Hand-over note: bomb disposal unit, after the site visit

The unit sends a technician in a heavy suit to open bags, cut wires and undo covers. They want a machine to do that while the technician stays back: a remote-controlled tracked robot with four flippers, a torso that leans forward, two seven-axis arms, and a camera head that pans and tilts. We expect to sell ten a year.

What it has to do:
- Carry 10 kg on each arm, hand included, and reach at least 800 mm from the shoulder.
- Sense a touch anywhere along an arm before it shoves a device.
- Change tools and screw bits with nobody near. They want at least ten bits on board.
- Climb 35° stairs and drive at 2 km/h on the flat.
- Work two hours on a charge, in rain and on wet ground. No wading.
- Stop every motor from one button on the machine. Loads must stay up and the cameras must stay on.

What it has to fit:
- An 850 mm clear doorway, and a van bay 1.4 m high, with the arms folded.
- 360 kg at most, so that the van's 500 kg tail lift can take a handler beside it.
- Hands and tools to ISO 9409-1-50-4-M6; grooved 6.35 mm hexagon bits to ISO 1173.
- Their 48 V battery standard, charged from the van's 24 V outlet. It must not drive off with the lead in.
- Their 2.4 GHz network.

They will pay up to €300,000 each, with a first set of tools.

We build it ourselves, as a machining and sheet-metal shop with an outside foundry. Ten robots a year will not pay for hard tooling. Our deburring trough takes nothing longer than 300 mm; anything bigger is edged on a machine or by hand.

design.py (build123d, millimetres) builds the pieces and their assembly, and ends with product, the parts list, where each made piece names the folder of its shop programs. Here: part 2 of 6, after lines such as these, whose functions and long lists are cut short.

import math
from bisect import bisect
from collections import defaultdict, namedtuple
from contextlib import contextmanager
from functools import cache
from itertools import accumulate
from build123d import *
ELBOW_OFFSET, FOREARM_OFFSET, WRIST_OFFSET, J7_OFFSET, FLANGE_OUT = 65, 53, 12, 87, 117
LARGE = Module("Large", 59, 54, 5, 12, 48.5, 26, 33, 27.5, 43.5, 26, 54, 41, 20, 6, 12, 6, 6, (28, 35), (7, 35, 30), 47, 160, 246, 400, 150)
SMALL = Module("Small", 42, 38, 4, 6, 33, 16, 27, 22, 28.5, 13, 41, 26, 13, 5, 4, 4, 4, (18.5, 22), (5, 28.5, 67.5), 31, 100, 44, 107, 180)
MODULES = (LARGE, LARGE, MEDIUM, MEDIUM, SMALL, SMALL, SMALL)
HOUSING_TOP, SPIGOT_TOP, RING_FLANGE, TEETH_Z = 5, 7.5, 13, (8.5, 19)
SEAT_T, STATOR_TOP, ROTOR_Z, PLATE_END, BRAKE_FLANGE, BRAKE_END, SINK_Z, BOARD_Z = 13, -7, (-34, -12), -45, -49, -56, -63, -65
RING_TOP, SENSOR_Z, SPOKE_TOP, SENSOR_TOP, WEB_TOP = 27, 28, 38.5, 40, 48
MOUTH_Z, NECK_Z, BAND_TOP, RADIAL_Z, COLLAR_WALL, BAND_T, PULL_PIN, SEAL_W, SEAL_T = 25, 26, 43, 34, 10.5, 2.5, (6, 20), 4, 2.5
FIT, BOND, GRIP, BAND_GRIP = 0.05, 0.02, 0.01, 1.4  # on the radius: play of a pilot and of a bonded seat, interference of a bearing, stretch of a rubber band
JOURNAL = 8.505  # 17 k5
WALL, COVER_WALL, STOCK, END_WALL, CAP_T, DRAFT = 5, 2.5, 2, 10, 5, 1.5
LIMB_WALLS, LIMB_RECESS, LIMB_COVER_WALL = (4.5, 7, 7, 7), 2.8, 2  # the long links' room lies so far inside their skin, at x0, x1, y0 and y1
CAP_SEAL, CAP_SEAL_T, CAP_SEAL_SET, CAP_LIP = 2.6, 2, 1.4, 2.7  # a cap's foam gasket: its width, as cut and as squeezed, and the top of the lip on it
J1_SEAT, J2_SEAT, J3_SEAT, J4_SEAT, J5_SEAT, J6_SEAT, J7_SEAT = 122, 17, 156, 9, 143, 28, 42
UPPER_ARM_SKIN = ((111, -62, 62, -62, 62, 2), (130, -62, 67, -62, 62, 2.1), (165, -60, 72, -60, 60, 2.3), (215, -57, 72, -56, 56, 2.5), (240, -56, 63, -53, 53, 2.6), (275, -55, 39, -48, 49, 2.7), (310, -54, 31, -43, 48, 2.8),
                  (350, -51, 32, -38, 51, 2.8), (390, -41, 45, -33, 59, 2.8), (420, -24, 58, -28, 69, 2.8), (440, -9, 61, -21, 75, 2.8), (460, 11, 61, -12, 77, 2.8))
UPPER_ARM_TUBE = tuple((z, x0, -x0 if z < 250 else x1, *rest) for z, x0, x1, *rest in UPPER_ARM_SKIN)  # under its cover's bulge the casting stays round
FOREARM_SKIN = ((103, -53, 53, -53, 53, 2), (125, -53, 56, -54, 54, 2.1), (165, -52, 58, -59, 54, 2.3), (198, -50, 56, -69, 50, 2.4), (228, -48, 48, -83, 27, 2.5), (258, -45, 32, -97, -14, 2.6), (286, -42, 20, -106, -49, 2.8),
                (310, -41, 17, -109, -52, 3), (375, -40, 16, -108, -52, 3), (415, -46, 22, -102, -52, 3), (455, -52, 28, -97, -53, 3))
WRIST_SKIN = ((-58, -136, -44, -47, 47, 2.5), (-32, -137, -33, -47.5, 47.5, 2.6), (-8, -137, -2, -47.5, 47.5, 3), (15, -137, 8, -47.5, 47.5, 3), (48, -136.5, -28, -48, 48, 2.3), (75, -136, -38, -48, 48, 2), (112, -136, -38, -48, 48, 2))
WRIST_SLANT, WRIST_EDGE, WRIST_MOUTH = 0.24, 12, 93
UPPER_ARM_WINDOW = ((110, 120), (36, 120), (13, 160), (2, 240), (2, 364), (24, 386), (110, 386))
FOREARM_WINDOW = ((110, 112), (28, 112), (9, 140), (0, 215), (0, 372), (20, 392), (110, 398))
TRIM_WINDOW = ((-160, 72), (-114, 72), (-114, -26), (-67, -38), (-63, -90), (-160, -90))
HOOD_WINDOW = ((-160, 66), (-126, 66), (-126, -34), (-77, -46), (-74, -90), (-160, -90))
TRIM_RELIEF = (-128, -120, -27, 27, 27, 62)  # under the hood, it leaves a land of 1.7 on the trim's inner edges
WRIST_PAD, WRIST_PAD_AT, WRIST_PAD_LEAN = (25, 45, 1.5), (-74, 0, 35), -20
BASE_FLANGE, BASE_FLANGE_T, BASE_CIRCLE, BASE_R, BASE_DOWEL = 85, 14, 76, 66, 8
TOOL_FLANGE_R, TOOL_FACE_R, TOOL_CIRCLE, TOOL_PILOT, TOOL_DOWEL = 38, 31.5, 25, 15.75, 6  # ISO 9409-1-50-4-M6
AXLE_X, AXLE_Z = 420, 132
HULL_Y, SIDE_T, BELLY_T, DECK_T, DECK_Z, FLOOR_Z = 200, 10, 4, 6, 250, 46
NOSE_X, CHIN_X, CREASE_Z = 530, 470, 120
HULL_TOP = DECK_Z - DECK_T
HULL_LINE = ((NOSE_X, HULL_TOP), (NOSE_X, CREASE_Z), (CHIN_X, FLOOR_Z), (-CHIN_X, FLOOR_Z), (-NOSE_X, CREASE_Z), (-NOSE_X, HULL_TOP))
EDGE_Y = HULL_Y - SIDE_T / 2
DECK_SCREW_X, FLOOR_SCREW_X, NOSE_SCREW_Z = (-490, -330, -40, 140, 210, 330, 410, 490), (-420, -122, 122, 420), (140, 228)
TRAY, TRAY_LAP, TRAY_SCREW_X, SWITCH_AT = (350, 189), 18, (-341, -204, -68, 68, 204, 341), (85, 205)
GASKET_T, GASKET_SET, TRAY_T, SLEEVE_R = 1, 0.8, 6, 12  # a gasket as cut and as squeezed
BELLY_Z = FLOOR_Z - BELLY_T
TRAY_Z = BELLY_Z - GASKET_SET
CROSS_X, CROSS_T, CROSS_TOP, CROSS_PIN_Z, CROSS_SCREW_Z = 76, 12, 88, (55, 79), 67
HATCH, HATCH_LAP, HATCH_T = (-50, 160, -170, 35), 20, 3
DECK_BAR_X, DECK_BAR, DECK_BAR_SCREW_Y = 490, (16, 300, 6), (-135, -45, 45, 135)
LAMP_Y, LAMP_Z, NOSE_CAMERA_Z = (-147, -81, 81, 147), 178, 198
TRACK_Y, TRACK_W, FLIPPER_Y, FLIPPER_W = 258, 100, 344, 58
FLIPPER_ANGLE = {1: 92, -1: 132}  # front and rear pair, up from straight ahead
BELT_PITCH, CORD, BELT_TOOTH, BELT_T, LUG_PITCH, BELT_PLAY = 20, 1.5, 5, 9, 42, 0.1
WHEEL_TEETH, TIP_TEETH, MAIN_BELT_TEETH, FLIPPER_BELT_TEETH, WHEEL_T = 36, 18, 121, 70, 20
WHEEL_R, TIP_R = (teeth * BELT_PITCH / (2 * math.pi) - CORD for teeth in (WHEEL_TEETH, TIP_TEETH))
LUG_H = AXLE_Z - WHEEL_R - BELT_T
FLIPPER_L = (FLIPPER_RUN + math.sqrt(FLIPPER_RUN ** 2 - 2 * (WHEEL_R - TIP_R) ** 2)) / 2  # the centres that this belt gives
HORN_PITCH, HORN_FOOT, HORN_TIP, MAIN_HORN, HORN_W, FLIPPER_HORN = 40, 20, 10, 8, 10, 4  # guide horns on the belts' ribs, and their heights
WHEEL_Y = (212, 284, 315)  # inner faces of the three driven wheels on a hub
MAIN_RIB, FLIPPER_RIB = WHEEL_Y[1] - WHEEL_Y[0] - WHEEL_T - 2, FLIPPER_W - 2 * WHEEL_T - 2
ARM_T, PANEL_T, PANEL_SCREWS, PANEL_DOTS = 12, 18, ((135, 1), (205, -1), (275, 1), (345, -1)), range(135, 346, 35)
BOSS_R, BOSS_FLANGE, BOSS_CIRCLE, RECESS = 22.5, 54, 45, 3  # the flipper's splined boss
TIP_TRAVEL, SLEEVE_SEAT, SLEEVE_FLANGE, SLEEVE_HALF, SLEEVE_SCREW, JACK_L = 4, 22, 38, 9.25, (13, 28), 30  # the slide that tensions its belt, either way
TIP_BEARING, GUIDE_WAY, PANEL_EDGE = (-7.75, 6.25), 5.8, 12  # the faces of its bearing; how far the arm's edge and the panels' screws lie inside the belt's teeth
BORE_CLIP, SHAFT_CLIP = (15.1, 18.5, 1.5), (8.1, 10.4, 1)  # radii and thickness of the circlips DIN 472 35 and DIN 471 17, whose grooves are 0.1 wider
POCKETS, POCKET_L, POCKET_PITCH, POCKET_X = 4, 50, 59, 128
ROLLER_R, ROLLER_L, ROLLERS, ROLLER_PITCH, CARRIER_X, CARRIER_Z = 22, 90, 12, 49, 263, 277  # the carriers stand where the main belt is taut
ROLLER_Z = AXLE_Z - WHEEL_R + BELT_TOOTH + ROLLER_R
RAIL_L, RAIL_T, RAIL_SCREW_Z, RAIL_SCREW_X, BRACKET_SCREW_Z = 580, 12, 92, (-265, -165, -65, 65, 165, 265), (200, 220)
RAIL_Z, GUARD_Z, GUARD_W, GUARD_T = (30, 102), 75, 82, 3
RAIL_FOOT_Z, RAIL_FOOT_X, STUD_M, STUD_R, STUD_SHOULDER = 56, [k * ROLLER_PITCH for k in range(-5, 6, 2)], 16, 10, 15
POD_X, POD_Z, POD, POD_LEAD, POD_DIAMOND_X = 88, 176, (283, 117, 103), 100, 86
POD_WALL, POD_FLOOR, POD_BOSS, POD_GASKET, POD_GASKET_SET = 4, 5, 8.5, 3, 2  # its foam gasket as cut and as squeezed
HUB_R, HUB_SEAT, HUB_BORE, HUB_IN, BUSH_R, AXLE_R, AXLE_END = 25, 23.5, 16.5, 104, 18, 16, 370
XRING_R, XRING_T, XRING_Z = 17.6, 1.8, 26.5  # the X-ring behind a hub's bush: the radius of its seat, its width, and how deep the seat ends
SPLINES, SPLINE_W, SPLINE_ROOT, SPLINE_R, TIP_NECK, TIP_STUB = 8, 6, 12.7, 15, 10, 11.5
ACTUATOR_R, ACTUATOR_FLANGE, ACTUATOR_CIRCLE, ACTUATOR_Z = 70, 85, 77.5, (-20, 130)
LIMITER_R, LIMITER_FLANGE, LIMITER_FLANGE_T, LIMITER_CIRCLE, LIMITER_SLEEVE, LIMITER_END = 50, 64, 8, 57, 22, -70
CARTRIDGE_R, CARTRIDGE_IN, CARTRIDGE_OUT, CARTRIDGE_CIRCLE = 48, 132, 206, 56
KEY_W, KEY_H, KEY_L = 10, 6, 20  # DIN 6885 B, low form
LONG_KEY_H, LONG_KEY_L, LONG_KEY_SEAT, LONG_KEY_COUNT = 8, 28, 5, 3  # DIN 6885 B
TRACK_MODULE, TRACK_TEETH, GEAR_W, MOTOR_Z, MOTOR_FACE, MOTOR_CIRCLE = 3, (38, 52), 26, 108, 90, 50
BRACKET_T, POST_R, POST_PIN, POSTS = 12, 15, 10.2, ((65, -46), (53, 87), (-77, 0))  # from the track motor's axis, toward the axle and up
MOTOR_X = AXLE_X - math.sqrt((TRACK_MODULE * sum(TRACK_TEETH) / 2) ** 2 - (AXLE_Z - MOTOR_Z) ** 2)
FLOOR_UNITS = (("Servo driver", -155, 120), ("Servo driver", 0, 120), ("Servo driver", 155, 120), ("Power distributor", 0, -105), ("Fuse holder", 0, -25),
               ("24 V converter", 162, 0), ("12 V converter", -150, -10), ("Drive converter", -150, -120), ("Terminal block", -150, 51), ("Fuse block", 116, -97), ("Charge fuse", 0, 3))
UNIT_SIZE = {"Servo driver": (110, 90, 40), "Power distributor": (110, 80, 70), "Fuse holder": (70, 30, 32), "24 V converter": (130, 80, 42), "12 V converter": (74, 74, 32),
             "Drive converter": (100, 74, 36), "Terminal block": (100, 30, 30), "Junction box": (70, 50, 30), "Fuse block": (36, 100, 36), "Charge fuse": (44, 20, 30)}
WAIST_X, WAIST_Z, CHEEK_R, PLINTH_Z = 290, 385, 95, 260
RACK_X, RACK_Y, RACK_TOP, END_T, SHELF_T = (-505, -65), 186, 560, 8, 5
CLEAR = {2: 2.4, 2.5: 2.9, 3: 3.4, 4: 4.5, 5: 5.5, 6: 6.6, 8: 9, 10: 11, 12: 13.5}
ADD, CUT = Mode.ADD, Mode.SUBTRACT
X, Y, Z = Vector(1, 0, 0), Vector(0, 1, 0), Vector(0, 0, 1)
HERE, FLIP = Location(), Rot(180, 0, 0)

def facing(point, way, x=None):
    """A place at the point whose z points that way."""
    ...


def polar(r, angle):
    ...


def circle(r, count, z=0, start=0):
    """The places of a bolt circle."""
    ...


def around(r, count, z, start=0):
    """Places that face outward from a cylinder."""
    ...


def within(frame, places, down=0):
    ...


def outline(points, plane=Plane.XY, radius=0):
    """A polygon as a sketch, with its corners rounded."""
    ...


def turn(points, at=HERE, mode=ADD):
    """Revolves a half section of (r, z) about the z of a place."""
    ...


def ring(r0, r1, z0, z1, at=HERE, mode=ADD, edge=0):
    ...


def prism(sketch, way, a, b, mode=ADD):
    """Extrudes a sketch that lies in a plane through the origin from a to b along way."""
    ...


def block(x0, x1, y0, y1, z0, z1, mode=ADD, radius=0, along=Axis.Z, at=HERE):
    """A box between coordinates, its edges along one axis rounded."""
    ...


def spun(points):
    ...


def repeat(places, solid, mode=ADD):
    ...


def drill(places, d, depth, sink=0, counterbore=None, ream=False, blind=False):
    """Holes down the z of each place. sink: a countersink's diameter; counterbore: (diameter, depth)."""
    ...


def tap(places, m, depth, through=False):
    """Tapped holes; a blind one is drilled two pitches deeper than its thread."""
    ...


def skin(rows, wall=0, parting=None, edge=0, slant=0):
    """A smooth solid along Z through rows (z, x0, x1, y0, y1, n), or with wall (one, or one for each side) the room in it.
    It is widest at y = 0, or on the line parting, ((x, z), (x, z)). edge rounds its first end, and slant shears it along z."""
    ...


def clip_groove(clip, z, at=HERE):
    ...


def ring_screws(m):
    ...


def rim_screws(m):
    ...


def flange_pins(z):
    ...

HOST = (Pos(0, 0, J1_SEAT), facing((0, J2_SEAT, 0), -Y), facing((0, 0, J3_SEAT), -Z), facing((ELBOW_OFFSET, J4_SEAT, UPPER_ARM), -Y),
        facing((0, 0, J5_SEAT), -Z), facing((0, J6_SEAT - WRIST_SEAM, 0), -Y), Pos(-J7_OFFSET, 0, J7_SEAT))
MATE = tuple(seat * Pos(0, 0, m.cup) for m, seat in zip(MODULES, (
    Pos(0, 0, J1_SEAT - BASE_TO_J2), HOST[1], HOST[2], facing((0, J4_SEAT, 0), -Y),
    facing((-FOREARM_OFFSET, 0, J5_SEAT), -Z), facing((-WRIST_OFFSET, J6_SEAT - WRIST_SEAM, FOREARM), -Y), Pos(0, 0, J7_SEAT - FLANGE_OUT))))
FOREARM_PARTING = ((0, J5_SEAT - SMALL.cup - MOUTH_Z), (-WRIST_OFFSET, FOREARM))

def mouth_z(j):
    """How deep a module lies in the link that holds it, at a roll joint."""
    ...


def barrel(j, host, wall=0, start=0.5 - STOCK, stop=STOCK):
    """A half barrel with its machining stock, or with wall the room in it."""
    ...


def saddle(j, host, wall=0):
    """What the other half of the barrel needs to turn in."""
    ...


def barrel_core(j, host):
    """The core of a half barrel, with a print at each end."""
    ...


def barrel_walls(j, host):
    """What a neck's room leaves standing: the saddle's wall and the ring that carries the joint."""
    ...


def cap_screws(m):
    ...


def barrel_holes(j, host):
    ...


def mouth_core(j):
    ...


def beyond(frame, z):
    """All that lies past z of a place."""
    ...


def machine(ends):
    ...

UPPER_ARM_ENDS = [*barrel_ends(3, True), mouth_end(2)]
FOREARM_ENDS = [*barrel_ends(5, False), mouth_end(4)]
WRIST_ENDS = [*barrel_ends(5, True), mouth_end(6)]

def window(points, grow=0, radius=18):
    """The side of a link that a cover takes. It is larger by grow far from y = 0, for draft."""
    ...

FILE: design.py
def limb_casting(rows, tube, parting, edge, grow, roll, bend, host):
    """The outside and the core of a long link: a closed tube from a roll joint to a half barrel, recessed for its cover."""
    outside = skin(rows, 0, parting).cut(window(edge, grow).cut(skin(tube, LIMB_RECESS, parting)))
    outside = (outside.cut(saddle(bend, host)) if host else outside).fuse(barrel(bend, host))
    room = skin(tube, LIMB_WALLS, parting).cut(beyond(HOST[roll], -SEAT_T), *barrel_walls(bend, host))
    return outside, barrel_core(bend, host).fuse(max(room.solids(), key=lambda s: s.volume), mouth_core(roll))


@cache
def upper_arm_casting():
    return limb_casting(UPPER_ARM_SKIN, UPPER_ARM_TUBE, None, UPPER_ARM_WINDOW, 3, 2, 3, True)


@cache
def forearm_casting():
    return limb_casting(FOREARM_SKIN, FOREARM_SKIN, FOREARM_PARTING, FOREARM_WINDOW, 0, 4, 5, False)


def limb_link(casting, ends, roll, bend, host):
    with BuildPart() as part:
        add(casting[0])
        add(casting[1], mode=CUT)
        machine(ends)
        barrel_holes(bend, host)
        tap(within(HOST[roll], ring_screws(MODULES[roll]), RING_FLANGE), MODULES[roll].screw, SEAT_T, through=True)
    return part.part


def make_upper_arm():
    return limb_link(upper_arm_casting(), UPPER_ARM_ENDS, 2, 3, True)


def make_forearm():
    return limb_link(forearm_casting(), FOREARM_ENDS, 4, 5, False)


def limb_cover(rows, parting, edge, grow):
    """Trim only: it is bedded in its recess on a bead of elastic adhesive, which takes up the casting's scatter."""
    with BuildPart() as part:
        add(skin(rows, 0, parting) & window(edge, grow))
        add(skin(rows, LIMB_COVER_WALL, parting), mode=CUT)
    return part.part


def make_upper_arm_cover():
    return limb_cover(UPPER_ARM_SKIN, None, UPPER_ARM_WINDOW, 3)


def make_forearm_cover():
    return limb_cover(FOREARM_SKIN, FOREARM_PARTING, FOREARM_WINDOW, 0)


def wrist_skin(wall=0):
    return skin(WRIST_SKIN, wall, None, WRIST_EDGE, WRIST_SLANT)


def wrist_window(points):
    return window(points, 3, 7)


def wrist_ring():
    """The ring that carries the last joint where the trim lies over it."""
    r, top = SMALL.flange + 3.5, mouth_z(6) - 1
    return HOST[6] * spun([(0, top), (r, top), (r, -SEAT_T), (0, -SEAT_T)])


@cache
def wrist_casting():
    outside = wrist_skin().cut(wrist_window(TRIM_WINDOW), beyond(HOST[6], mouth_z(6) + STOCK)).fuse(wrist_ring(), barrel(5, True))
    room = wrist_skin(WALL).cut(beyond(HOST[6], -SEAT_T), barrel_walls(5, True)[1], Pos(-4, 0, -4) * wrist_window(TRIM_WINDOW))
    return outside, barrel_core(5, True).fuse(max(room.solids(), key=lambda s: s.volume), mouth_core(6))


TRIM_SCREWS = [HOST[6] * around(SMALL.flange + 5.5, 1, -SEAT_T / 2, angle)[0] for angle in (132, 228)]


def make_wrist():
    with BuildPart() as part:
        add(wrist_casting()[0])
        add(wrist_casting()[1], mode=CUT)
        machine(WRIST_ENDS)
        barrel_holes(5, True)
        tap(within(HOST[6], ring_screws(SMALL), RING_FLANGE), SMALL.screw, SEAT_T, through=True)
        tap(within(HERE, TRIM_SCREWS, 2), 3, 7)
    return part.part


def wrist_shell(region):
    return (wrist_skin() & region).cut(wrist_skin(COVER_WALL).cut(beyond(HOST[6], -SEAT_T - 0.5)), wrist_ring(), Pos(0, 0, -2) * wrist_ring())


def make_wrist_trim():
    with BuildPart() as part:
        add(wrist_shell(wrist_window(TRIM_WINDOW).cut(wrist_window(HOOD_WINDOW))))
        block(*TRIM_RELIEF, CUT)
        drill(within(HERE, TRIM_SCREWS, -4), CLEAR[3], 7, counterbore=(6.2, 4))
    return part.part


def make_wrist_hood():
    with BuildPart() as part:
        add(wrist_shell(wrist_window(HOOD_WINDOW)))
    return part.part


def make_wrist_pad():
    """Two squares of hook-and-loop tape on one backing."""
    (width, length, t), at = WRIST_PAD, Pos(WRIST_PAD_AT) * Rot(0, WRIST_PAD_LEAN, 0)
    patch = lambda w, l: at * Solid.make_box(w, 60, l, Plane((-w / 2, 0, -l / 2)))
    with BuildPart() as part:
        add(wrist_skin(-t) & patch(width, length))
        add(wrist_skin(-BOND), mode=CUT)
        add(patch(width + 2, 1).cut(wrist_skin(-t / 2)), mode=CUT)
    return part.part


def base_screws():
    return circle(BASE_CIRCLE, 6, BASE_FLANGE_T, 15)


def base_dowels(z):
    """Two dowels through the spine locate both arms. Each base in turn is screwed to the bare spine, and reamed with it from the far side."""
    return circle(BASE_CIRCLE, 2, z)


BASE_ENTRY = facing((-BASE_R, 0, 40), -X)  # for the arm's cable


def make_arm_base():
    top, bore, seal = J1_SEAT + mouth_z(0), BASE_R - WALL, LARGE.flange + SEAL_W
    with BuildPart() as part:
        turn([(bore, 0, 0.5), (BASE_FLANGE, 0, 0.5), (BASE_FLANGE, BASE_FLANGE_T, 0.5), (BASE_R, BASE_FLANGE_T), (BASE_R, top, 0.5), (seal, top, 0.3), (seal, top - SEAL_T), (LARGE.flange + FIT, top - SEAL_T, 0.5),
              (LARGE.flange + FIT, J1_SEAT), (LARGE.housing + 0.5, J1_SEAT), (LARGE.housing + 0.5, J1_SEAT - SEAT_T), (bore, J1_SEAT - SEAT_T)])
        drill(base_screws(), CLEAR[8], BASE_FLANGE_T)
        drill(within(FLIP, base_dowels(0)), BASE_DOWEL, BASE_FLANGE_T, ream=True)
        tap(within(HOST[0], ring_screws(LARGE), RING_FLANGE), LARGE.screw, SEAT_T, through=True)
        drill([BASE_ENTRY], 2 * SLEEVE_R, WALL + 2)
    return part.part


def flange_screws():
    return within(MATE[6], rim_screws(SMALL))


def tool_screws(z=0):
    return circle(TOOL_CIRCLE, 4, z, 45)


def make_tool_flange():
    back = J7_SEAT + SMALL.cup + SENSOR_TOP - FLANGE_OUT
    with BuildPart() as part:
        turn([(TOOL_PILOT, 0, 0.5), (TOOL_FACE_R, 0, 0.3), (TOOL_FACE_R, -6), (TOOL_FLANGE_R, -6, 1), (TOOL_FLANGE_R, back, 0.5), (SMALL.rim - 6, back, 0.5), (SMALL.rim - 6, back + 4), (TOOL_PILOT, back + 4)])
        drill(within(HERE, flange_screws(), back + WEB_TOP - SENSOR_TOP), CLEAR[5], -back, counterbore=(9, -back - WEB_TOP + SENSOR_TOP))
        drill([Pos(TOOL_CIRCLE, 0, 0)], TOOL_DOWEL, -back, ream=True)
        drill([p * FLIP for p in flange_pins(back)], 4, 9, ream=True, blind=True)
        tap(tool_screws(), 6, 12)
    return part.part


def make_cap(m):
    lip = m.opening + CAP_SEAL
    with BuildPart() as part:
        turn([(0, CAP_T), (m.opening - 1, CAP_T, 0.6), (m.opening - 1, CAP_LIP), (lip, CAP_LIP), (lip, CAP_SEAL_SET), (m.opening - 3, CAP_SEAL_SET), (m.opening - 3, CAP_T - 2), (0, CAP_T - 2)])
    return part.part


def make_cap_ring(m):
    """Screwed down on the link's machined face, it holds the cap's lip on its gasket."""
    rebate = m.opening + CAP_SEAL + 0.2
    with BuildPart() as part:
        turn([(m.opening - 0.8, CAP_T), (m.opening + 10, CAP_T, 1.2), (m.opening + 10, 0), (rebate, 0), (rebate, CAP_LIP), (m.opening - 0.8, CAP_LIP)])
        drill(within(HERE, cap_screws(m), -1.5), CLEAR[3], CAP_T, counterbore=(6.2, 1.5))
    return part.part


def make_cap_gasket(m):
    """Closed-cell foam, drawn as cut."""
    with BuildPart() as part:
        ring(m.opening, m.opening + CAP_SEAL, 0, CAP_SEAL_T)
    return part.part


def make_seal_band(r, width, stretch=BAND_GRIP):
    with BuildPart() as part:
        ring(r - stretch, r + BAND_T, 0, width)
    return part.part


# ---------------------------------------------------------------- hull
def upright(points, radius=0):
    """An outline of (x, z), to be extruded along y."""
    return outline(points, Plane.XZ, radius)


def folded(points, t, plane):
    """The section of a bent sheet whose inside follows the points, turning right; the inside radius is 1.5 t."""
    inside = Wire.make_polygon([(*p, 0) for p in points], close=False)
    inside = inside.fillet_2d(1.5 * t, [v for v in inside.vertices() if min(math.dist((v.X, v.Y), p) for p in (points[0], points[-1])) > 0.01])
    return plane * Face(inside.offset_2d(t, side=Side.LEFT))


def belly_screws():
    floor = [facing((x, s * EDGE_Y, BELLY_Z), -Z) for x in FLOOR_SCREW_X for s in (-1, 1)]
    return floor + [facing((e * (NOSE_X + BELLY_T), s * EDGE_Y, z), e * X) for e in (-1, 1) for z in NOSE_SCREW_Z for s in (-1, 1)]


def deck_screws():
    return [Pos(x, s * EDGE_Y, DECK_Z) for x in DECK_SCREW_X for s in (-1, 1)]


def side_place(s, x, z, y=HULL_Y):
    """On a side of the robot, facing out, with y up; s is 1 on the left."""
    return facing((x, s * y, z), s * Y, -s * X)


def axle(e, s):
    """On the front (e = 1) or rear axle: z runs out to side s from the middle, x along the flipper."""
    x, z = polar(1, FLIPPER_ANGLE[e])
    return facing((e * AXLE_X, 0, AXLE_Z), s * Y, (x, 0, z))


def cartridge_screws():
    return [p * FLIP for p in circle(CARTRIDGE_CIRCLE, 6, HULL_Y - SIDE_T - 10)]


def pod_screws():
    return [Pos(a * (POD[0] / 2 - 9), b * (POD[1] / 2 - 9), POD_FLOOR) for a in (-1, 1) for b in (-1, 1)]


def motor_frame(e):
    """On the face of a track's gearmotor. The right track is driven at the front, the left one at the rear."""
    return side_place(-e, e * MOTOR_X, MOTOR_Z, MOTOR_FACE)


def post_screws():
    return [Pos(x, y, 0) * FLIP for x, y in POSTS]


def post_pins():
    """Two posts are dowelled to the bracket and to the hull's side, which sets the gears' centres."""
    return [(x, y - POST_PIN) for x, y in POSTS[1:]]


def cross_places(s, heights):
    return [side_place(s, e * CROSS_X, z) for e in (-1, 1) for z in heights]


def actuator_screws():
    """They go in from outside, and are reached between the wheels' spokes."""
    return circle(ACTUATOR_CIRCLE, 8, HULL_Y, 22.5)


def lead_place(s):
    """Where a battery's plug passes the hull's side."""
    return side_place(s, POD_X - POD_LEAD, POD_Z)


def make_hull_side(s):
    """Both are drawn on the left. Each carries a track motor at one end and a flipper motor at the other."""
    with BuildPart() as part:
        prism(upright(HULL_LINE, 8), Y, HULL_Y - SIDE_T, HULL_Y)
        for e in (-1, 1):
            at = side_place(1, e * AXLE_X, AXLE_Z, 0)
            ring(0, CARTRIDGE_R + FIT, 0, HULL_Y, at, CUT)
            tap(within(at, cartridge_screws(), 10), 6, SIDE_T, through=True)
            tap([side_place(1, e * CARRIER_X, z) for z in BRACKET_SCREW_Z], 8, SIDE_T, through=True)
        drill(within(side_place(1, s * AXLE_X, AXLE_Z, 0), actuator_screws()), CLEAR[8], SIDE_T)
        tap([side_place(1, -s * (MOTOR_X + x), MOTOR_Z + z) for x, z in POSTS], 10, SIDE_T, through=True)
        drill([side_place(1, -s * (MOTOR_X + x), MOTOR_Z + z) for x, z in post_pins()] + cross_places(1, CROSS_PIN_Z), PULL_PIN[0], SIDE_T, ream=True)
        drill(within(Pos(0, (1 - s) * EDGE_Y, 0), cross_places(s, [CROSS_SCREW_Z])), CLEAR[6], SIDE_T, sink=13.4)
        ring(0, SLEEVE_R + 0.25, -SIDE_T, 0, lead_place(1), CUT)
        tap([side_place(1, x, RAIL_FOOT_Z) for x in RAIL_FOOT_X], 8, SIDE_T, through=True)
        tap([side_place(1, x, RAIL_SCREW_Z) for x in RAIL_SCREW_X], 6, SIDE_T, through=True)
        tap(within(side_place(1, POD_X, POD_Z), pod_screws(), POD_FLOOR), 5, SIDE_T, through=True)
        tap(within(HERE, belly_screws()[1::2], BELLY_T) + within(HERE, deck_screws()[1::2], DECK_T), 5, 13)
    return part.part


def make_cross_member():
    """Dowelled between the hull's sides, it keeps their bores in line, and it backs the tray."""
    y, foot = HULL_Y - SIDE_T, TRAY[1] - TRAY_LAP - 1
    half = [(foot, TRAY_Z), (foot, FLOOR_Z + 0.5), (y, FLOOR_Z + 0.5), (y, CROSS_TOP)]
    ends = lambda heights: [side_place(s, 0, z, y) for s in (-1, 1) for z in heights]
    with BuildPart() as part:
        prism(outline(half + [(-u, z) for u, z in half[::-1]], Plane.YZ), X, -CROSS_T / 2, CROSS_T / 2)
        drill(ends(CROSS_PIN_Z), PULL_PIN[0], PULL_PIN[1] - SIDE_T + 1.5, ream=True, blind=True)
        tap(ends([CROSS_SCREW_Z]), 6, 17)
    return part.part


def tray_screws():
    rim = [(x, s * (TRAY[1] - TRAY_LAP / 2)) for x in TRAY_SCREW_X for s in (-1, 1)] + [(x, y) for x in (TRAY_SCREW_X[0], TRAY_SCREW_X[-1]) for y in (-60, 60)]
    return [facing((x, y, TRAY_Z - TRAY_T), -Z) for x, y in rim]


MAIN_SWITCH = facing((-NOSE_X - BELLY_T, *SWITCH_AT), -X)


def switch_screws():
    return [Pos(x, 0, 4) for x in (-30, 30)]


def unit_screws(name):
    return [Pos(s * (UNIT_SIZE[name][0] / 2 + 7), 0, 4) for s in (-1, 1)]


def nose_place(y, z):
    return facing((NOSE_X + BELLY_T, y, z), X)


def make_belly():
    """Its seams with the sides and the deck are bedded in sealant."""
    with BuildPart() as part:
        prism(folded(HULL_LINE, BELLY_T, Plane.XZ), Y, -HULL_Y, HULL_Y)
        drill(belly_screws(), CLEAR[5], BELLY_T)
        block(TRAY_LAP - TRAY[0], TRAY[0] - TRAY_LAP, TRAY_LAP - TRAY[1], TRAY[1] - TRAY_LAP, BELLY_Z, FLOOR_Z, CUT, 12)
        tap(within(HERE, tray_screws(), TRAY_T + GASKET_SET) + within(MAIN_SWITCH, switch_screws(), 4), 4, BELLY_T, through=True)
        ring(0, 22.5, -BELLY_T, 0, MAIN_SWITCH, CUT)
        repeat([nose_place(y, LAMP_Z) for y in LAMP_Y], spun([(0, 0), (17, 0), (17, -BELLY_T), (0, -BELLY_T)]), CUT)
        ring(0, 9, -BELLY_T, 0, nose_place(0, NOSE_CAMERA_Z), CUT)
    return part.part


def make_tray():
    """The skid plate. It carries the power electrics and draws their heat off."""
    with BuildPart() as part:
        block(-TRAY[0], TRAY[0], -TRAY[1], TRAY[1], TRAY_Z - TRAY_T, TRAY_Z, radius=12)
        drill(tray_screws(), CLEAR[4], TRAY_T, sink=9)
        tap([p for name, x, y in FLOOR_UNITS for p in within(Pos(x, y, TRAY_Z), unit_screws(name), 4)], 4, TRAY_T, through=True)
    return part.part


def make_gasket(x0, x1, y0, y1, lap, holes):
    """A frame of rubber tape, punched for its screws."""
    with BuildPart() as part:
        block(x0, x1, y0, y1, 0, GASKET_T, radius=12)
        block(x0 + lap, x1 - lap, y0 + lap, y1 - lap, 0, GASKET_T, CUT, 12)
        drill([Pos(p.position.X, p.position.Y, GASKET_T) for p in holes], 5, GASKET_T)
    return part.part


def hatch_screws():
    x0, x1, y0, y1 = (v + HATCH_LAP / 2 * (-1) ** k for k, v in enumerate(HATCH))
    xs, ys = (x0, (x0 + x1) / 2, x1), (y0, (y0 + y1) / 2, y1)
    return [Pos(x, y, DECK_Z + GASKET_SET + HATCH_T) for i, x in enumerate(xs) for k, y in enumerate(ys) if (i, k) != (1, 1)]


def make_hatch():
    """All fuses lie under it."""
    with BuildPart() as part:
        block(*HATCH, DECK_Z + GASKET_SET, DECK_Z + GASKET_SET + HATCH_T, radius=12)
        drill(hatch_screws(), CLEAR[4], HATCH_T)
    return part.part


def make_main_switch():
    with BuildPart() as part:
        block(-37, 37, -27, 27, 0, 4, radius=6)
        turn([(0, -44), (22, -44, 2), (22, 10, 2), (0, 10)])
        block(-4, 4, -21, 21, 10, 20, radius=3)
        drill(switch_screws(), CLEAR[4], 4)
    return part.part


def plinth_screws():
    return [Pos(x, y, PLINTH_Z) for x in (WAIST_X - 110, WAIST_X + 120) for y in (-160, -55, 55, 160)]


def rack_foot_screws():
    return [facing((x, y, HULL_TOP), -Z) for x in (RACK_X[0] + END_T / 2, RACK_X[1] - END_T / 2) for y in (-165, -55, 55, 165)]


# Sealing grommets, one cable each, and none over a terminal
DECK_GLANDS = (("Deck grommet", 10, 52), ("Deck grommet", 130, 174), ("Small deck grommet", -290, 174), ("Small deck grommet", -290, -174), ("Small deck grommet", -250, 174),
               ("Small deck grommet", -180, -174), ("Camera grommet", -140, -174))


def deck_bar_screws():
    return [Pos(DECK_BAR_X, y, DECK_Z) for y in DECK_BAR_SCREW_Y]


def make_deck_bar():
    """It stiffens the deck over its seam with the nose."""
    width, length, t = DECK_BAR
    with BuildPart() as part:
        block(DECK_BAR_X - width / 2, DECK_BAR_X + width / 2, -length / 2, length / 2, HULL_TOP - t, HULL_TOP, radius=2)
        tap(within(HERE, deck_bar_screws(), DECK_T), 4, t, through=True)
    return part.part


def make_deck():
    with BuildPart() as part:
        block(-NOSE_X - BELLY_T, NOSE_X + BELLY_T, -HULL_Y, HULL_Y, HULL_TOP, DECK_Z, radius=3)
        drill(deck_screws(), CLEAR[5], DECK_T)
        drill(rack_foot_screws() + deck_bar_screws(), CLEAR[4], DECK_T)
        tap(within(HERE, plinth_screws(), PLINTH_Z - DECK_Z), 6, DECK_T, through=True)
        block(*(v + HATCH_LAP * (-1) ** k for k, v in enumerate(HATCH)), HULL_TOP, DECK_Z, CUT, 12)
        tap(within(HERE, hatch_screws(), GASKET_SET + HATCH_T), 4, DECK_T, through=True)
        repeat([Pos(x, y, DECK_Z) for _, x, y in DECK_GLANDS], spun([(0, 0), (11, 0), (11, -DECK_T), (0, -DECK_T)]), CUT)
    return part.part


def make_grommet(t, hole=11, bore=7):
    with BuildPart() as part:
        turn([(bore, 2), (hole + 3, 2, 1), (hole + 3, 0), (hole, 0), (hole, -t), (hole + 1, -t), (hole + 1, -t - 1.5), (bore, -t - 1.5)])
    return part.part


def make_cable_sleeve():
    """Drawn free; its hole squeezes it by 15 %, on to the cable too."""
    with BuildPart() as part:
        turn([(4, 0), (SLEEVE_R - 0.5, 0), (SLEEVE_R + BAND_GRIP, 3), (SLEEVE_R + BAND_GRIP, 6), (SLEEVE_R - 0.5, 8), (4, 8)])
    return part.part


def make_unit(name):
    """A bought electric unit with two ears and a row of terminals."""
    length, width, height = UNIT_SIZE[name]
    with BuildPart() as part:
        block(-length / 2, length / 2, -width / 2, width / 2, 0, height - 8, radius=3)
        block(-length / 2 + 6, length / 2 - 6, -7, 7, 0, height)
        block(-length / 2 - 14, length / 2 + 14, -12, 12, 0, 4, radius=4)
        drill(unit_screws(name), CLEAR[4], 4)
    return part.part


def make_lamp_body():
    with BuildPart() as part:
        turn([(0, -22), (16.8, -22, 1), (16.8, 0), (22, 0), (22, 4, 1.5), (14, 4), (14, 0), (12.5, 0), (5, -8), (3, -8), (3, -5, 1.5), (0, -5)])  # a reflector round the LED
    return part.part

def make_lens(r, height):
    with BuildPart() as part:
        with BuildSketch(Plane.XZ) as half:
            with BuildLine():
                Polyline((0, height), (0, 0), (r, 0), (r, height / 2))
                TangentArc((0, height), (r, height / 2), tangent=(1, 0))
            make_face()
        revolve(half.sketch, Axis.Z)
    return part.part


def make_nose_camera():
    with BuildPart() as part:
        turn([(0, -24), (8.8, -24, 1), (8.8, 0), (12, 0), (12, 5, 1.5), (6, 5), (5, 3), (0, 3)])
    return part.part


# ---------------------------------------------------------------- track and flipper drives
def make_cartridge():
    flange = HULL_Y - SIDE_T
    with BuildPart() as part:
        turn([(40 - GRIP, CARTRIDGE_OUT, 0.5), (CARTRIDGE_R, CARTRIDGE_OUT, 1), (CARTRIDGE_R, flange), (CARTRIDGE_CIRCLE + 8, flange, 0.5), (CARTRIDGE_CIRCLE + 8, flange - 10, 0.5), (CARTRIDGE_R - 1, flange - 10),
              (CARTRIDGE_R - 1, CARTRIDGE_IN, 1), (40 - GRIP, CARTRIDGE_IN, 0.5), (40 - GRIP, CARTRIDGE_IN + 16), (37, CARTRIDGE_IN + 16), (37, CARTRIDGE_OUT - 16), (40 - GRIP, CARTRIDGE_OUT - 16)])
        drill(cartridge_screws(), CLEAR[6], 10)
    return part.part


def key_place(r, z, deep=KEY_H / 2, angle=0):
    """The floor of a keyseat, on the x side of a shaft or turned from there."""
    return Rot(0, 0, angle) * facing((r - deep, 0, z), X, Z)


def keyseat(at, length, width=KEY_W):
    """Its round ends lie beyond the straight length that the key bears on."""
    with BuildSketch() as slot:
        SlotCenterToCenter(length, width)
    extrude(at * slot.sketch, 1.5 * KEY_H, mode=CUT)


def keyway(r, z0, z1, width=KEY_W, high=KEY_H / 2, both=False):
    top = r + high + 0.2
    block(-top * both, top, -width / 2 - 0.02, width / 2 + 0.02, z0, z1, CUT)


def hub_keys():
    return [key_place(HUB_SEAT, y + WHEEL_T / 2) for y in WHEEL_Y]


GEAR_KEYS = [key_place(HUB_SEAT, HUB_IN + KEY_L / 2, angle=angle) for angle in (0, 180)]
HUB_OUT = WHEEL_Y[2] + WHEEL_T


def make_key(length, height):
    with BuildPart() as part:
        block(0.02 - length / 2, length / 2 - 0.02, 0.01 - KEY_W / 2, KEY_W / 2 - 0.01, 0, height)
    return part.part


def hub_end_screws(z):
    return circle((BUSH_R + HUB_SEAT) / 2, 3, z, 30)


def make_hub():
    with BuildPart() as part:
        turn([(BUSH_R + GRIP, HUB_OUT, 0.5), (HUB_SEAT - 0.02, HUB_OUT, 0.5), (HUB_SEAT - 0.02, WHEEL_Y[0]), (HUB_R + 3.5, WHEEL_Y[0], 0.5), (HUB_R + 3.5, CARTRIDGE_OUT, 0.5), (HUB_R, CARTRIDGE_OUT),
              (HUB_R, CARTRIDGE_IN - 1.5, 0.5), (HUB_SEAT - BOND, CARTRIDGE_IN - 1.5), (HUB_SEAT - BOND, HUB_IN, 0.5), (HUB_BORE, HUB_IN, 0.5), (HUB_BORE, HUB_OUT - XRING_Z), (XRING_R, HUB_OUT - XRING_Z), (XRING_R, HUB_OUT - 24.4), (BUSH_R + GRIP, HUB_OUT - 24.4)])
        for at in (*hub_keys(), *GEAR_KEYS):
            keyseat(at, KEY_L)
        tap(hub_end_screws(HUB_OUT) + within(Pos(0, 0, HUB_IN) * FLIP, hub_end_screws(0)), 3, 9)
    return part.part


def make_bush():
    """The flipper shaft runs in one at each end. Its flange keeps the wheels on."""
    with BuildPart() as part:
        turn([(AXLE_R + 0.03, 2.8), (HUB_R + 2, 2.8), (HUB_R + 2, 0), (BUSH_R, 0), (BUSH_R, -24, 0.5), (AXLE_R + 0.03, -24)])
        drill(hub_end_screws(2.8), CLEAR[3], 2.8, sink=6.7)
    return part.part


def make_gear_keeper():
    with BuildPart() as part:
        ring(HUB_BORE, HUB_R + 2, 0, 3)
        drill(hub_end_screws(3), CLEAR[3], 3, sink=6.7)
    return part.part


def make_spacer(length):
    with BuildPart() as part:
        ring(HUB_SEAT + 0.5, HUB_SEAT + 6.5, 0, length)
    return part.part


def make_hub_collar():
    with BuildPart() as part:
        ring(HUB_SEAT, HUB_R + 3.5, 0, GEAR_W, edge=0.5)
    return part.part


def gear_outline(module, teeth):
    """Involute teeth of 20 degrees with 0.15 of backlash; one stands on +x."""
    pitch = module * teeth / 2
    base, root, tip = pitch * math.cos(math.radians(20)), pitch - 1.25 * module, pitch + module
    involute = lambda r: math.degrees(math.tan(a := math.acos(min(base / r, 1))) - a)
    half = lambda r: 90 / teeth - math.degrees(0.075 / pitch) + involute(pitch) - involute(r)
    radii = [root + (tip - root) * k / 5 for k in range(6)]
    edges = []
    for k in range(teeth):
        a = 360 * k / teeth
        up, down = ([Vector(*polar(r, a + s * half(r))) for r in radii] for s in (-1, 1))
        edges += [Edge.make_spline(up), Edge.make_three_point_arc(up[-1], polar(tip, a), down[-1]), Edge.make_spline(down[::-1]),
                  Edge.make_three_point_arc(down[0], polar(root, a + 180 / teeth), polar(root, a + 360 / teeth - half(root)))]
    return Face(Wire(edges))


def make_gear(module, teeth, width, bore, key, key_high, both=False):
    with BuildPart() as part:
        extrude(gear_outline(module, teeth), width, dir=Z)
        turn([(0, 0), (bore + 0.5, 0), (bore, 0.5), (bore, width - 0.5), (bore + 0.5, width), (0, width)], mode=CUT)
        keyway(bore, 0, width, key, key_high, both)
    return part.part


LONG_KEYS = [LIMITER_END + (k + 0.5) * LONG_KEY_L for k in range(LONG_KEY_COUNT)][::-1]  # two rows of them slide in along their seats, from beside the limiter
KEY_DROP, LIMITER_TOP = LIMITER_END - 1.5 - LONG_KEY_L / 2, LIMITER_END + LONG_KEY_COUNT * LONG_KEY_L


def make_flipper_shaft():
    start, end = FLIPPER_Y - ARM_T / 2, AXLE_END - 1
    half = [(AXLE_R, start, 0.2), (SPLINE_R, start), (SPLINE_R, end, 0.5), (0, end)]
    with BuildPart() as part:
        turn(half + [(r, -z, *edge) for r, z, *edge in half[::-1]])
        for s in (-1, 1):
            for k in range(SPLINES):
                keyseat(Rot(0, 0, 360 * k / SPLINES) * facing((SPLINE_ROOT, 0, s * (start + end) / 2), X, Z), end - start, SPLINE_W)
        for angle in (0, 180):
            keyseat(key_place(AXLE_R, (LONG_KEYS[0] + KEY_DROP) / 2, LONG_KEY_SEAT, angle), LONG_KEYS[0] - KEY_DROP + LONG_KEY_L)
        tap([Pos(0, 0, end), FLIP * Pos(0, 0, end)], 10, 20)
    return part.part


def make_actuator_case():
    """A motor, its brake and a size 40 strain wave gear round the axle; z runs to the side that carries it, where it reaches over the hub's end."""
    face, (z0, z1) = MOTOR_FACE + BRACKET_T, ACTUATOR_Z
    with BuildPart() as part:
        turn([(LIMITER_FLANGE + 0.5, z0 + 2), (ACTUATOR_R, z0 + 2, 1), (ACTUATOR_R, MOTOR_FACE), (ACTUATOR_FLANGE, MOTOR_FACE, 1), (ACTUATOR_FLANGE, face), (ACTUATOR_R, face), (ACTUATOR_R, z1, 1),
              (HUB_R + 6, z1, 1), (HUB_R + 6, face - 3), (28.05, face - 3), (28.05, 80.05), (34.05, 80.05), (34.05, 19.95), (28.05, 19.95), (28.05, z0 + 17), (LIMITER_FLANGE + 0.5, z0 + 17)])
        tap(within(HERE, actuator_screws(), HULL_Y - face), 8, BRACKET_T, through=True)
    return part.part


def limiter_screws():
    return [p * FLIP for p in circle(LIMITER_CIRCLE, 8, ACTUATOR_Z[0] - LIMITER_FLANGE_T)]


def make_actuator_output():
    z, bore = ACTUATOR_Z[0], LIMITER_SLEEVE + FIT
    with BuildPart() as part:
        turn([(bore, z, 0.5), (LIMITER_FLANGE, z, 0.5), (LIMITER_FLANGE, z + 16.5), (28, z + 16.5), (28, 20), (34, 20), (34, 80), (28, 80), (28, HUB_IN - 6), (bore, HUB_IN - 6)])
        tap(within(HERE, limiter_screws(), LIMITER_FLANGE_T), 8, 10.5)
    return part.part


def make_limiter_drum():
    """The driving side of a multi-plate friction clutch, which slips before a landing can hurt the gear."""
    z1, z0 = ACTUATOR_Z[0], LIMITER_END + 8
    with BuildPart() as part:
        turn([(LIMITER_SLEEVE + FIT, z1), (LIMITER_FLANGE, z1, 0.5), (LIMITER_FLANGE, z1 - LIMITER_FLANGE_T, 0.5), (LIMITER_R, z1 - LIMITER_FLANGE_T), (LIMITER_R, z0, 1), (36.05, z0), (36.05, z0 + 4),
              (LIMITER_R - 5.95, z0 + 4), (LIMITER_R - 5.95, z1 - LIMITER_FLANGE_T), (LIMITER_SLEEVE + FIT, z1 - LIMITER_FLANGE_T)])
        drill(limiter_screws(), CLEAR[8], LIMITER_FLANGE_T)
    return part.part


def make_limiter_hub():
    """With its plates, disc springs and setting nut. Its sleeve also turns the actuator's absolute encoder, so that a slip doesn't lose the flippers' angle."""
    z1, z0 = ACTUATOR_Z[0] - LIMITER_FLANGE_T - 0.05, LIMITER_END + 12.05
    with BuildPart() as part:
        turn([(AXLE_R + 0.02, LIMITER_END, 0.5), (36, LIMITER_END, 1), (36, z0), (LIMITER_R - 6, z0), (LIMITER_R - 6, z1), (LIMITER_SLEEVE, z1), (LIMITER_SLEEVE, LIMITER_TOP, 0.5), (AXLE_R + 0.02, LIMITER_TOP, 0.5)])
        keyway(AXLE_R, LIMITER_END, LIMITER_TOP, high=LONG_KEY_H - LONG_KEY_SEAT, both=True)
    return part.part


def make_actuator_mount():
    """It centres the actuator on the cartridge's flange, and takes its torque into the hull's side."""
    z0, z1, pilot = MOTOR_FACE + BRACKET_T, HULL_Y - SIDE_T, CARTRIDGE_CIRCLE + 8 + FIT
    with BuildPart() as part:
        turn([(ACTUATOR_R + FIT, z0, 0.5), (ACTUATOR_FLANGE, z0, 0.5), (ACTUATOR_FLANGE, z1, 0.5), (pilot, z1, 0.5), (pilot, z1 - 8), (ACTUATOR_R + FIT, z1 - 8)])
        drill(within(HERE, actuator_screws(), SIDE_T), CLEAR[8], z1 - z0)
    return part.part


def make_gearmotor_case(frame, gear_l, motor_l, pilot, shaft, bolts, screw):
    """A servo motor with brake and encoder behind a planetary gearhead; its face lies at z = 0."""
    with BuildPart() as part:
        block(-frame / 2, frame / 2, -frame / 2, frame / 2, -14, 0, radius=frame / 10)
        ring(0, frame / 2 - 1, -gear_l, 3)
        ring(pilot, frame / 2, 0, 3, mode=CUT)
        block(-frame / 2 + 2, frame / 2 - 2, -frame / 2 + 2, frame / 2 - 2, -gear_l, -gear_l - motor_l, radius=frame / 6)
        ring(0, shaft + 0.05, -20, 3, mode=CUT)
        tap(circle(bolts, 4, 0, 45), screw, 14, through=True)
    return part.part


def make_keyed_shaft(r, length, key, key_high, key_l):
    with BuildPart() as part:
        turn([(0, -19.95), (r, -19.95), (r, length, 0.5), (0, length)])
        block(0, r + key_high, -key / 2, key / 2, length - key_l - 1, length - 1)
    return part.part


def make_motor_bracket():
    """Three posts tie it to the hull's side, so that the gears' force doesn't bend the belly."""
    with BuildPart() as part:
        with BuildSketch() as face:
            add(outline([(-48, -50), POSTS[0], (42, -20), (42, 50), POSTS[1], POSTS[2]]))
            offset(amount=POST_R - 8)
            with Locations(*POSTS):
                Circle(POST_R)
        extrude(face.sketch, BRACKET_T, dir=Z)
        ring(0, 30 + FIT, 0, BRACKET_T, mode=CUT)
        drill(circle(MOTOR_CIRCLE, 4, BRACKET_T, 45), CLEAR[6], BRACKET_T, sink=13.4)
        drill(post_screws(), CLEAR[10], BRACKET_T)
        drill([Pos(x, y, BRACKET_T) for x, y in post_pins()], PULL_PIN[0], BRACKET_T, ream=True)
    return part.part


POST_L = HULL_Y - SIDE_T - MOTOR_FACE - BRACKET_T


def make_motor_post():
    with BuildPart() as part:
        ring(CLEAR[10] / 2, POST_R, 0, POST_L, edge=0.5)
        drill([Pos(0, -POST_PIN, POST_L), Pos(0, -POST_PIN, 0) * FLIP], PULL_PIN[0], PULL_PIN[1] - SIDE_T + 1.5, ream=True, blind=True)
    return part.part


# ---------------------------------------------------------------- wheels, belts and flippers
# Spokes: pairs, radius of hub, knee and rim, and the angles of a petal's edge at each
WHEEL_SPOKES, TIP_SPOKES = (10, (32, 82, 103), (9, 11.5, 6.5), 4.4, 2.6), (8, (17, 38, 48), (11.25, 14.5, 9), 2.8, 2.1)


def spoke_windows(spokes):
    """One petal, and the window between it and the next."""
    pairs, radii, angles, web, corner = spokes
    pitch = 360 / pairs
    faces = []
    for low, high in (([-a for a in angles], angles), (angles, [pitch - a for a in angles])):
        grown = (radii[0] - web / 2, radii[1], radii[2] + web / 2)
        a, b = ([Vector(*polar(r, t)) for r, t in zip(grown, side)] for side in (low, high))
        rim = Edge.make_three_point_arc(a[2], polar(grown[2], (low[2] + high[2]) / 2), b[2])
        wire = Wire([rim, *Wire.make_polygon([*b[::-1], *a], close=False).edges()])
        faces.append(Face(wire.offset_2d(-web / 2 - corner).offset_2d(corner)))
    return faces


def spoked_wheel(r, teeth, spokes):
    with BuildSketch() as face:
        Circle(r)
        with PolarLocations(r + 1, teeth):
            Circle(6.5, mode=CUT)
        add([Rot(0, 0, 360 * k / spokes[0]) * w for w in spoke_windows(spokes) for k in range(spokes[0])], mode=CUT)
    extrude(face.sketch, WHEEL_T, dir=Z)


def make_track_wheel():
    with BuildPart() as part:
        spoked_wheel(WHEEL_R, WHEEL_TEETH, WHEEL_SPOKES)
        ring(0, HUB_SEAT + FIT, 0, WHEEL_T, mode=CUT)
        keyway(HUB_SEAT, 0, WHEEL_T)
    return part.part


def make_idler_wheel():
    with BuildPart() as part:
        spoked_wheel(WHEEL_R, WHEEL_TEETH, WHEEL_SPOKES)
        turn([(0, 0), (27.5, 0), (27.5, 3), (29 - GRIP, 3), (29 - GRIP, WHEEL_T), (0, WHEEL_T)], mode=CUT)
    return part.part


def make_tip_wheel():
    with BuildPart() as part:
        spoked_wheel(TIP_R, TIP_TEETH, TIP_SPOKES)
        ring(0, 7.02, 0, 12, mode=CUT)
        drill([Pos(0, 0, WHEEL_T)], CLEAR[6], WHEEL_T, sink=13.4)
    return part.part


def make_tip_axle():
    """The outer wheel's screw clamps the bearing's inner ring on its shoulder, through a spacer."""
    end, shoulder = TIP_NECK + TIP_STUB, TIP_BEARING[0]
    with BuildPart() as part:
        turn([(0, end), (7, end, 0.5), (7, TIP_NECK - 0.3), (JOURNAL, TIP_NECK - 0.3, 0.5), (JOURNAL, shoulder), (10.5, shoulder), (10.5, -TIP_NECK), (7, -TIP_NECK), (7, -end, 0.5), (0, -end)])
        tap([Pos(0, 0, end)], 6, 2 * end, through=True)
    return part.part


def make_hub_cap():
    with BuildPart() as part:
        turn([(0, 0), (BOSS_R + 1.5, 0), (BOSS_R + 1.5, 3.5), (28, 3.5), (28, 6, 0.8), (21, 6), (21, 9, 1.5), (0, 9)])
        drill([Pos(0, 0, 9)], CLEAR[10], 9, sink=22.4)
    return part.part


def flipper_edge(x, inset):
    """Half the width between the teeth of a flipper's belt at x, less inset."""
    slope = math.asin((WHEEL_R - TIP_R) / FLIPPER_L)
    return (WHEEL_R - BELT_TOOTH - inset - x * math.sin(slope)) / math.cos(slope)


def panel_screws():
    return [Pos(x, s * flipper_edge(x, PANEL_EDGE), ARM_T / 2 + PANEL_T) for x, s in PANEL_SCREWS]


BOSS_FACE = ARM_T / 2 + 2.5
TIP = Pos(FLIPPER_L, 0, 0)  # drawn in the middle of its travel
FORK_ROOT = FLIPPER_L - TIP_TRAVEL - SLEEVE_FLANGE - 1
FORK_STEP = FORK_ROOT - 8  # the step for the sleeve's flange meets the window's sides, clear of its corners
JACK = facing((FLIPPER_L - SLEEVE_SEAT - JACK_L, 0, -RECESS / 2), -X)


def boss_screws():
    return circle(BOSS_CIRCLE, 6, BOSS_FACE, 30)


def boss_pins(z):
    return circle(BOSS_CIRCLE, 3, z)


def sleeve_screws():
    return [Pos(a * SLEEVE_SCREW[0], b * SLEEVE_SCREW[1], ARM_T / 2) for a in (-1, 1) for b in (-1, 1)]


def make_flipper_boss():
    """The end screw clamps it on the shaft's shoulder. Three dowels give its torque to the arm, and the outer wheel runs on it."""
    floor, end = ARM_T / 2 - RECESS, AXLE_END - FLIPPER_Y
    with BuildPart() as part:
        turn([(0, -ARM_T / 2), (BOSS_R, -ARM_T / 2, 0.5), (BOSS_R, floor), (BOSS_FLANGE, floor, 0.5), (BOSS_FLANGE, BOSS_FACE, 0.5), (BOSS_R + 1.5, BOSS_FACE), (BOSS_R + 1.5, end - 14), (BOSS_R, end - 14),
              (BOSS_R, end, 0.5), (0, end)])
        with BuildSketch() as splines:
            Circle(SPLINE_R + 0.2)
            with PolarLocations(SPLINE_ROOT + FIT, SPLINES):
                Rectangle(AXLE_R, SPLINE_W - 2 * FIT, align=(Align.MIN, Align.CENTER), mode=CUT)
        prism(splines.sketch, Z, -ARM_T, end, CUT)
        drill(boss_screws(), CLEAR[6], BOSS_FACE - floor, sink=13.4)
        drill(boss_pins(BOSS_FACE), 8, BOSS_FACE - floor, ream=True)
    return part.part


def make_tip_sleeve():
    """It slides in the arm's fork: a jack screw behind it tensions the belt, and four screws in slots then clamp it.
    Its bearing lies between a shoulder and a circlip."""
    floor, (z0, z1) = ARM_T / 2 - RECESS, TIP_BEARING
    with BuildPart() as part:
        turn([(15.5, -SLEEVE_HALF), (SLEEVE_SEAT, -SLEEVE_HALF, 0.5), (SLEEVE_SEAT, floor), (SLEEVE_FLANGE, floor), (SLEEVE_FLANGE, ARM_T / 2, 0.5), (SLEEVE_SEAT, ARM_T / 2),
              (SLEEVE_SEAT, SLEEVE_HALF, 0.5), (17.5 - GRIP, SLEEVE_HALF, 0.3), (17.5 - GRIP, z0), (15.5, z0)])
        clip_groove(BORE_CLIP, z1)
        with BuildSketch() as slots:
            with Locations(*within(HERE, sleeve_screws(), ARM_T / 2)):
                SlotCenterToCenter(2 * TIP_TRAVEL, CLEAR[5])
        prism(slots.sketch, Z, floor, ARM_T, CUT)
    return part.part


def make_flipper_arm():
    """Its edges stand back from the panels', to leave the belt's rib and horns a way."""
    a, b, floor = 105, FLIPPER_L - 55, ARM_T / 2 - RECESS
    hub, tip, end = BOSS_FLANGE + 4, SLEEVE_FLANGE + 1, FLIPPER_L + SLEEVE_SEAT + 1
    half = [(-hub, 24), (-24, hub), (20, hub), (a, flipper_edge(a, GUIDE_WAY)), (b, flipper_edge(b, GUIDE_WAY)), (b + 25, tip), (end, tip)]
    with BuildPart() as part:
        with BuildSketch() as face:
            add(outline(half + [(x, -y) for x, y in half[::-1]], radius=12))
            for x0, x1 in ((130, 245), (265, FORK_ROOT)):
                add(outline([(x0, flipper_edge(x0, 34)), (x1, flipper_edge(x1, 34)), (x1, -flipper_edge(x1, 34)), (x0, -flipper_edge(x0, 34))], radius=10), mode=CUT)
            with Locations(TIP * Pos(SLEEVE_SEAT - TIP_TRAVEL, 0)):
                SlotCenterToCenter(2 * SLEEVE_SEAT, 2 * (SLEEVE_SEAT + FIT), mode=CUT)
        prism(face.sketch, Z, -ARM_T / 2, ARM_T / 2)
        turn([(0, -ARM_T), (BOSS_R + 0.02, -ARM_T), (BOSS_R + 0.02, floor), (BOSS_FLANGE + 0.3, floor), (BOSS_FLANGE + 0.3, ARM_T), (0, ARM_T)], mode=CUT)
        block(FORK_STEP, end, -hub, hub, floor, ARM_T, CUT)
        tap(within(HERE, boss_screws(), BOSS_FACE - floor), 6, ARM_T - RECESS, through=True)
        drill(boss_pins(floor), 8, ARM_T - RECESS, ream=True)
        tap(within(TIP, sleeve_screws(), RECESS), 5, ARM_T - RECESS, through=True)
        mouth = FLIPPER_L - SLEEVE_SEAT - TIP_TRAVEL + 0.5
        tap([facing((mouth, 0, JACK.position.Z), X)], 5, mouth - FORK_ROOT, through=True)
        tap([Pos(p.position.X, s * p.position.Y, ARM_T / 2) for p in panel_screws() for s in (-1, 1)], 5, ARM_T, through=True)
    return part.part


def make_flipper_panel():
    top = ARM_T / 2 + PANEL_T
    with BuildPart() as part:
        with BuildSketch() as face:
            add(outline([(x, s * flipper_edge(x, 0.3)) for x, s in ((85, 1), (FLIPPER_L - 35, 1), (FLIPPER_L - 35, -1), (85, -1))]))
            Circle(WHEEL_R + 4, mode=CUT)
            with Locations((FLIPPER_L, 0)):
                Circle(TIP_R + TIP_TRAVEL + 2, mode=CUT)
        prism(face.sketch, Z, ARM_T / 2, top)
        for s in (-1, 1):  # rebates that guide the belt's rib
            prism(outline([(x, s * flipper_edge(x, inset)) for x, inset in ((0, GUIDE_WAY), (FLIPPER_L, GUIDE_WAY), (FLIPPER_L, -1), (0, -1))]), Z, 0, FLIPPER_RIB / 2 + 1, CUT)
        for x in (POCKET_X + k * POCKET_PITCH for k in range(POCKETS)):
            for s in (-1, 1):
                prism(outline([(x, s * 9), (x + POCKET_L, s * 9), (x + POCKET_L, s * flipper_edge(x + POCKET_L, 19)), (x, s * flipper_edge(x, 19))], radius=9), Z, top - 5, top, CUT)
        drill(panel_screws(), CLEAR[5], PANEL_T, counterbore=(9.5, 9))
        drill([Pos(x, s * flipper_edge(x, PANEL_EDGE), top) for x in PANEL_DOTS for s in (-1, 1) if (x, s) not in PANEL_SCREWS], 5, 4)
    return part.part


def make_belt(wheels, count, width, rib, horns, horn_high):
    """A corded rubber track of count teeth round wheels (x, y, radius), anticlockwise; the first wheel has a tooth gap at its fourth number, an angle.
    Its middle is a smooth rib, with rows of guide horns (from, to) on it."""
    normals = []
    for a, b in zip(wheels, wheels[1:] + wheels[:1]):
        normals.append(math.degrees(math.atan2(b[1] - a[1], b[0] - a[0]) - math.acos((a[2] - b[2]) / math.dist(a[:2], b[:2]))))
    on = lambda w, angle, out: Vector(w[0], w[1]) + Vector(*polar(w[2] + out, angle))
    arcs = [(w, normals[k - 1], (normals[k] - normals[k - 1]) % 360) for k, w in enumerate(wheels)]

    def loop(out):
        edges = []
        for (w, start, sweep), after in zip(arcs, arcs[1:] + arcs[:1]):
            edges += [Edge.make_three_point_arc(*(on(w, start + sweep * f, out) for f in (0, 0.5, 1))), Edge.make_line(on(w, start + sweep, out), on(after[0], after[1], out))]
        return edges

    def place(path, s):
        s %= sum(e.length for e in path)
        for edge in path:
            if s <= edge.length:
                return Location(Plane(edge.position_at(s / edge.length), x_dir=edge.tangent_at(s / edge.length), z_dir=Z))
            s -= edge.length

    cords, tread = loop(CORD), loop(BELT_T)
    first, pitch = math.radians(wheels[0][3] - arcs[0][1]) * (wheels[0][2] + CORD), sum(e.length for e in cords) / count
    teeth = [place(cords, first + k * pitch) * Pos(0, CORD - BELT_PLAY) for k in range(count)]
    tooth = outline([(-5, -1), (5, -1), (2, BELT_TOOTH - 0.3), (-2, BELT_TOOTH - 0.3)]).face()
    horn = outline([(s * x / 2, y) for s, x, y in ((-1, HORN_FOOT, 1), (1, HORN_FOOT, 1), (1, HORN_TIP, BELT_TOOTH + horn_high), (-1, HORN_TIP, BELT_TOOTH + horn_high))]).face()
    w, m = width / 2, width / 6
    lug = outline([(3, -w), (3, -m - 3), (7, -m), (7, m), (3, m + 3), (3, w), (-3, w), (-3, m + 3), (-7, m), (-7, -m), (-3, -m - 3), (-3, -w)], Plane.XZ).face()
    round_l = sum(e.length for e in tread)
    lugs = round(round_l / LUG_PITCH)
    with BuildPart() as part:
        with BuildSketch() as band:
            add(Face(Wire(tread), [Wire(loop(BELT_PLAY))]))
            add([at * tooth for at in teeth])
        prism(band.sketch, Z, -w, w)
        prism(Face(Wire(loop(1)), [Wire(loop(BELT_PLAY - BELT_TOOTH))]), Z, -rib / 2, rib / 2)
        for z0, z1 in horns:
            repeat(teeth[::HORN_PITCH // BELT_PITCH], Solid.extrude(Pos(0, 0, z0) * horn, (z1 - z0) * Z))
        repeat([place(tread, round_l * k / lugs) for k in range(lugs)], Solid.extrude(Pos(0, 2, 0) * lug, -(LUG_H + 2) * Y))
    return part.part


MAIN_HORNS = ((-MAIN_RIB / 2, HORN_W - MAIN_RIB / 2), (MAIN_RIB / 2 - HORN_W, MAIN_RIB / 2))


def make_main_belt():
    """Its horns run between the wheels, and in the grooves of every roller."""
    wheels = [(AXLE_X, AXLE_Z, WHEEL_R, FLIPPER_ANGLE[1]), *((e * CARRIER_X, CARRIER_Z, ROLLER_R + BELT_TOOTH) for e in (1, -1)), (-AXLE_X, AXLE_Z, WHEEL_R)]
    return make_belt(wheels, MAIN_BELT_TEETH, TRACK_W, MAIN_RIB, MAIN_HORNS, MAIN_HORN)


def make_flipper_belt():
    """It slides on with the tip sleeve drawn back. Its teeth run on the panels' edges, and its rib between the panels, clear of the arm."""
    return make_belt([(0, 0, WHEEL_R, 0), (FLIPPER_L, 0, TIP_R)], FLIPPER_BELT_TEETH, FLIPPER_W, FLIPPER_RIB, [(-FLIPPER_RIB / 2, FLIPPER_RIB / 2)], FLIPPER_HORN)


def roller_xs():
    return [(k - (ROLLERS - 1) / 2) * ROLLER_PITCH for k in range(ROLLERS)]


def rail_screws(t):
    return [side_place(1, x, RAIL_SCREW_Z, HULL_Y + RAIL_T + t) for x in RAIL_SCREW_X]


def rail_foot_screws():
    """The ground pulls the rail's lower edge off the hull; these hold it."""
    return [side_place(1, x, RAIL_FOOT_Z, HULL_Y + RAIL_T) for x in RAIL_FOOT_X]


def make_roller_rail():
    """Drawn as the left one, like its guard."""
    with BuildPart() as part:
        block(-RAIL_L / 2, RAIL_L / 2, HULL_Y, HULL_Y + RAIL_T, *RAIL_Z, radius=5, along=Axis.Y)
        drill(rail_screws(0), CLEAR[6], RAIL_T)
        drill(rail_foot_screws(), CLEAR[8], RAIL_T, sink=17.9)
        tap([side_place(1, x, ROLLER_Z, HULL_Y + RAIL_T) for x in roller_xs()], STUD_M, RAIL_T, through=True)
    return part.part
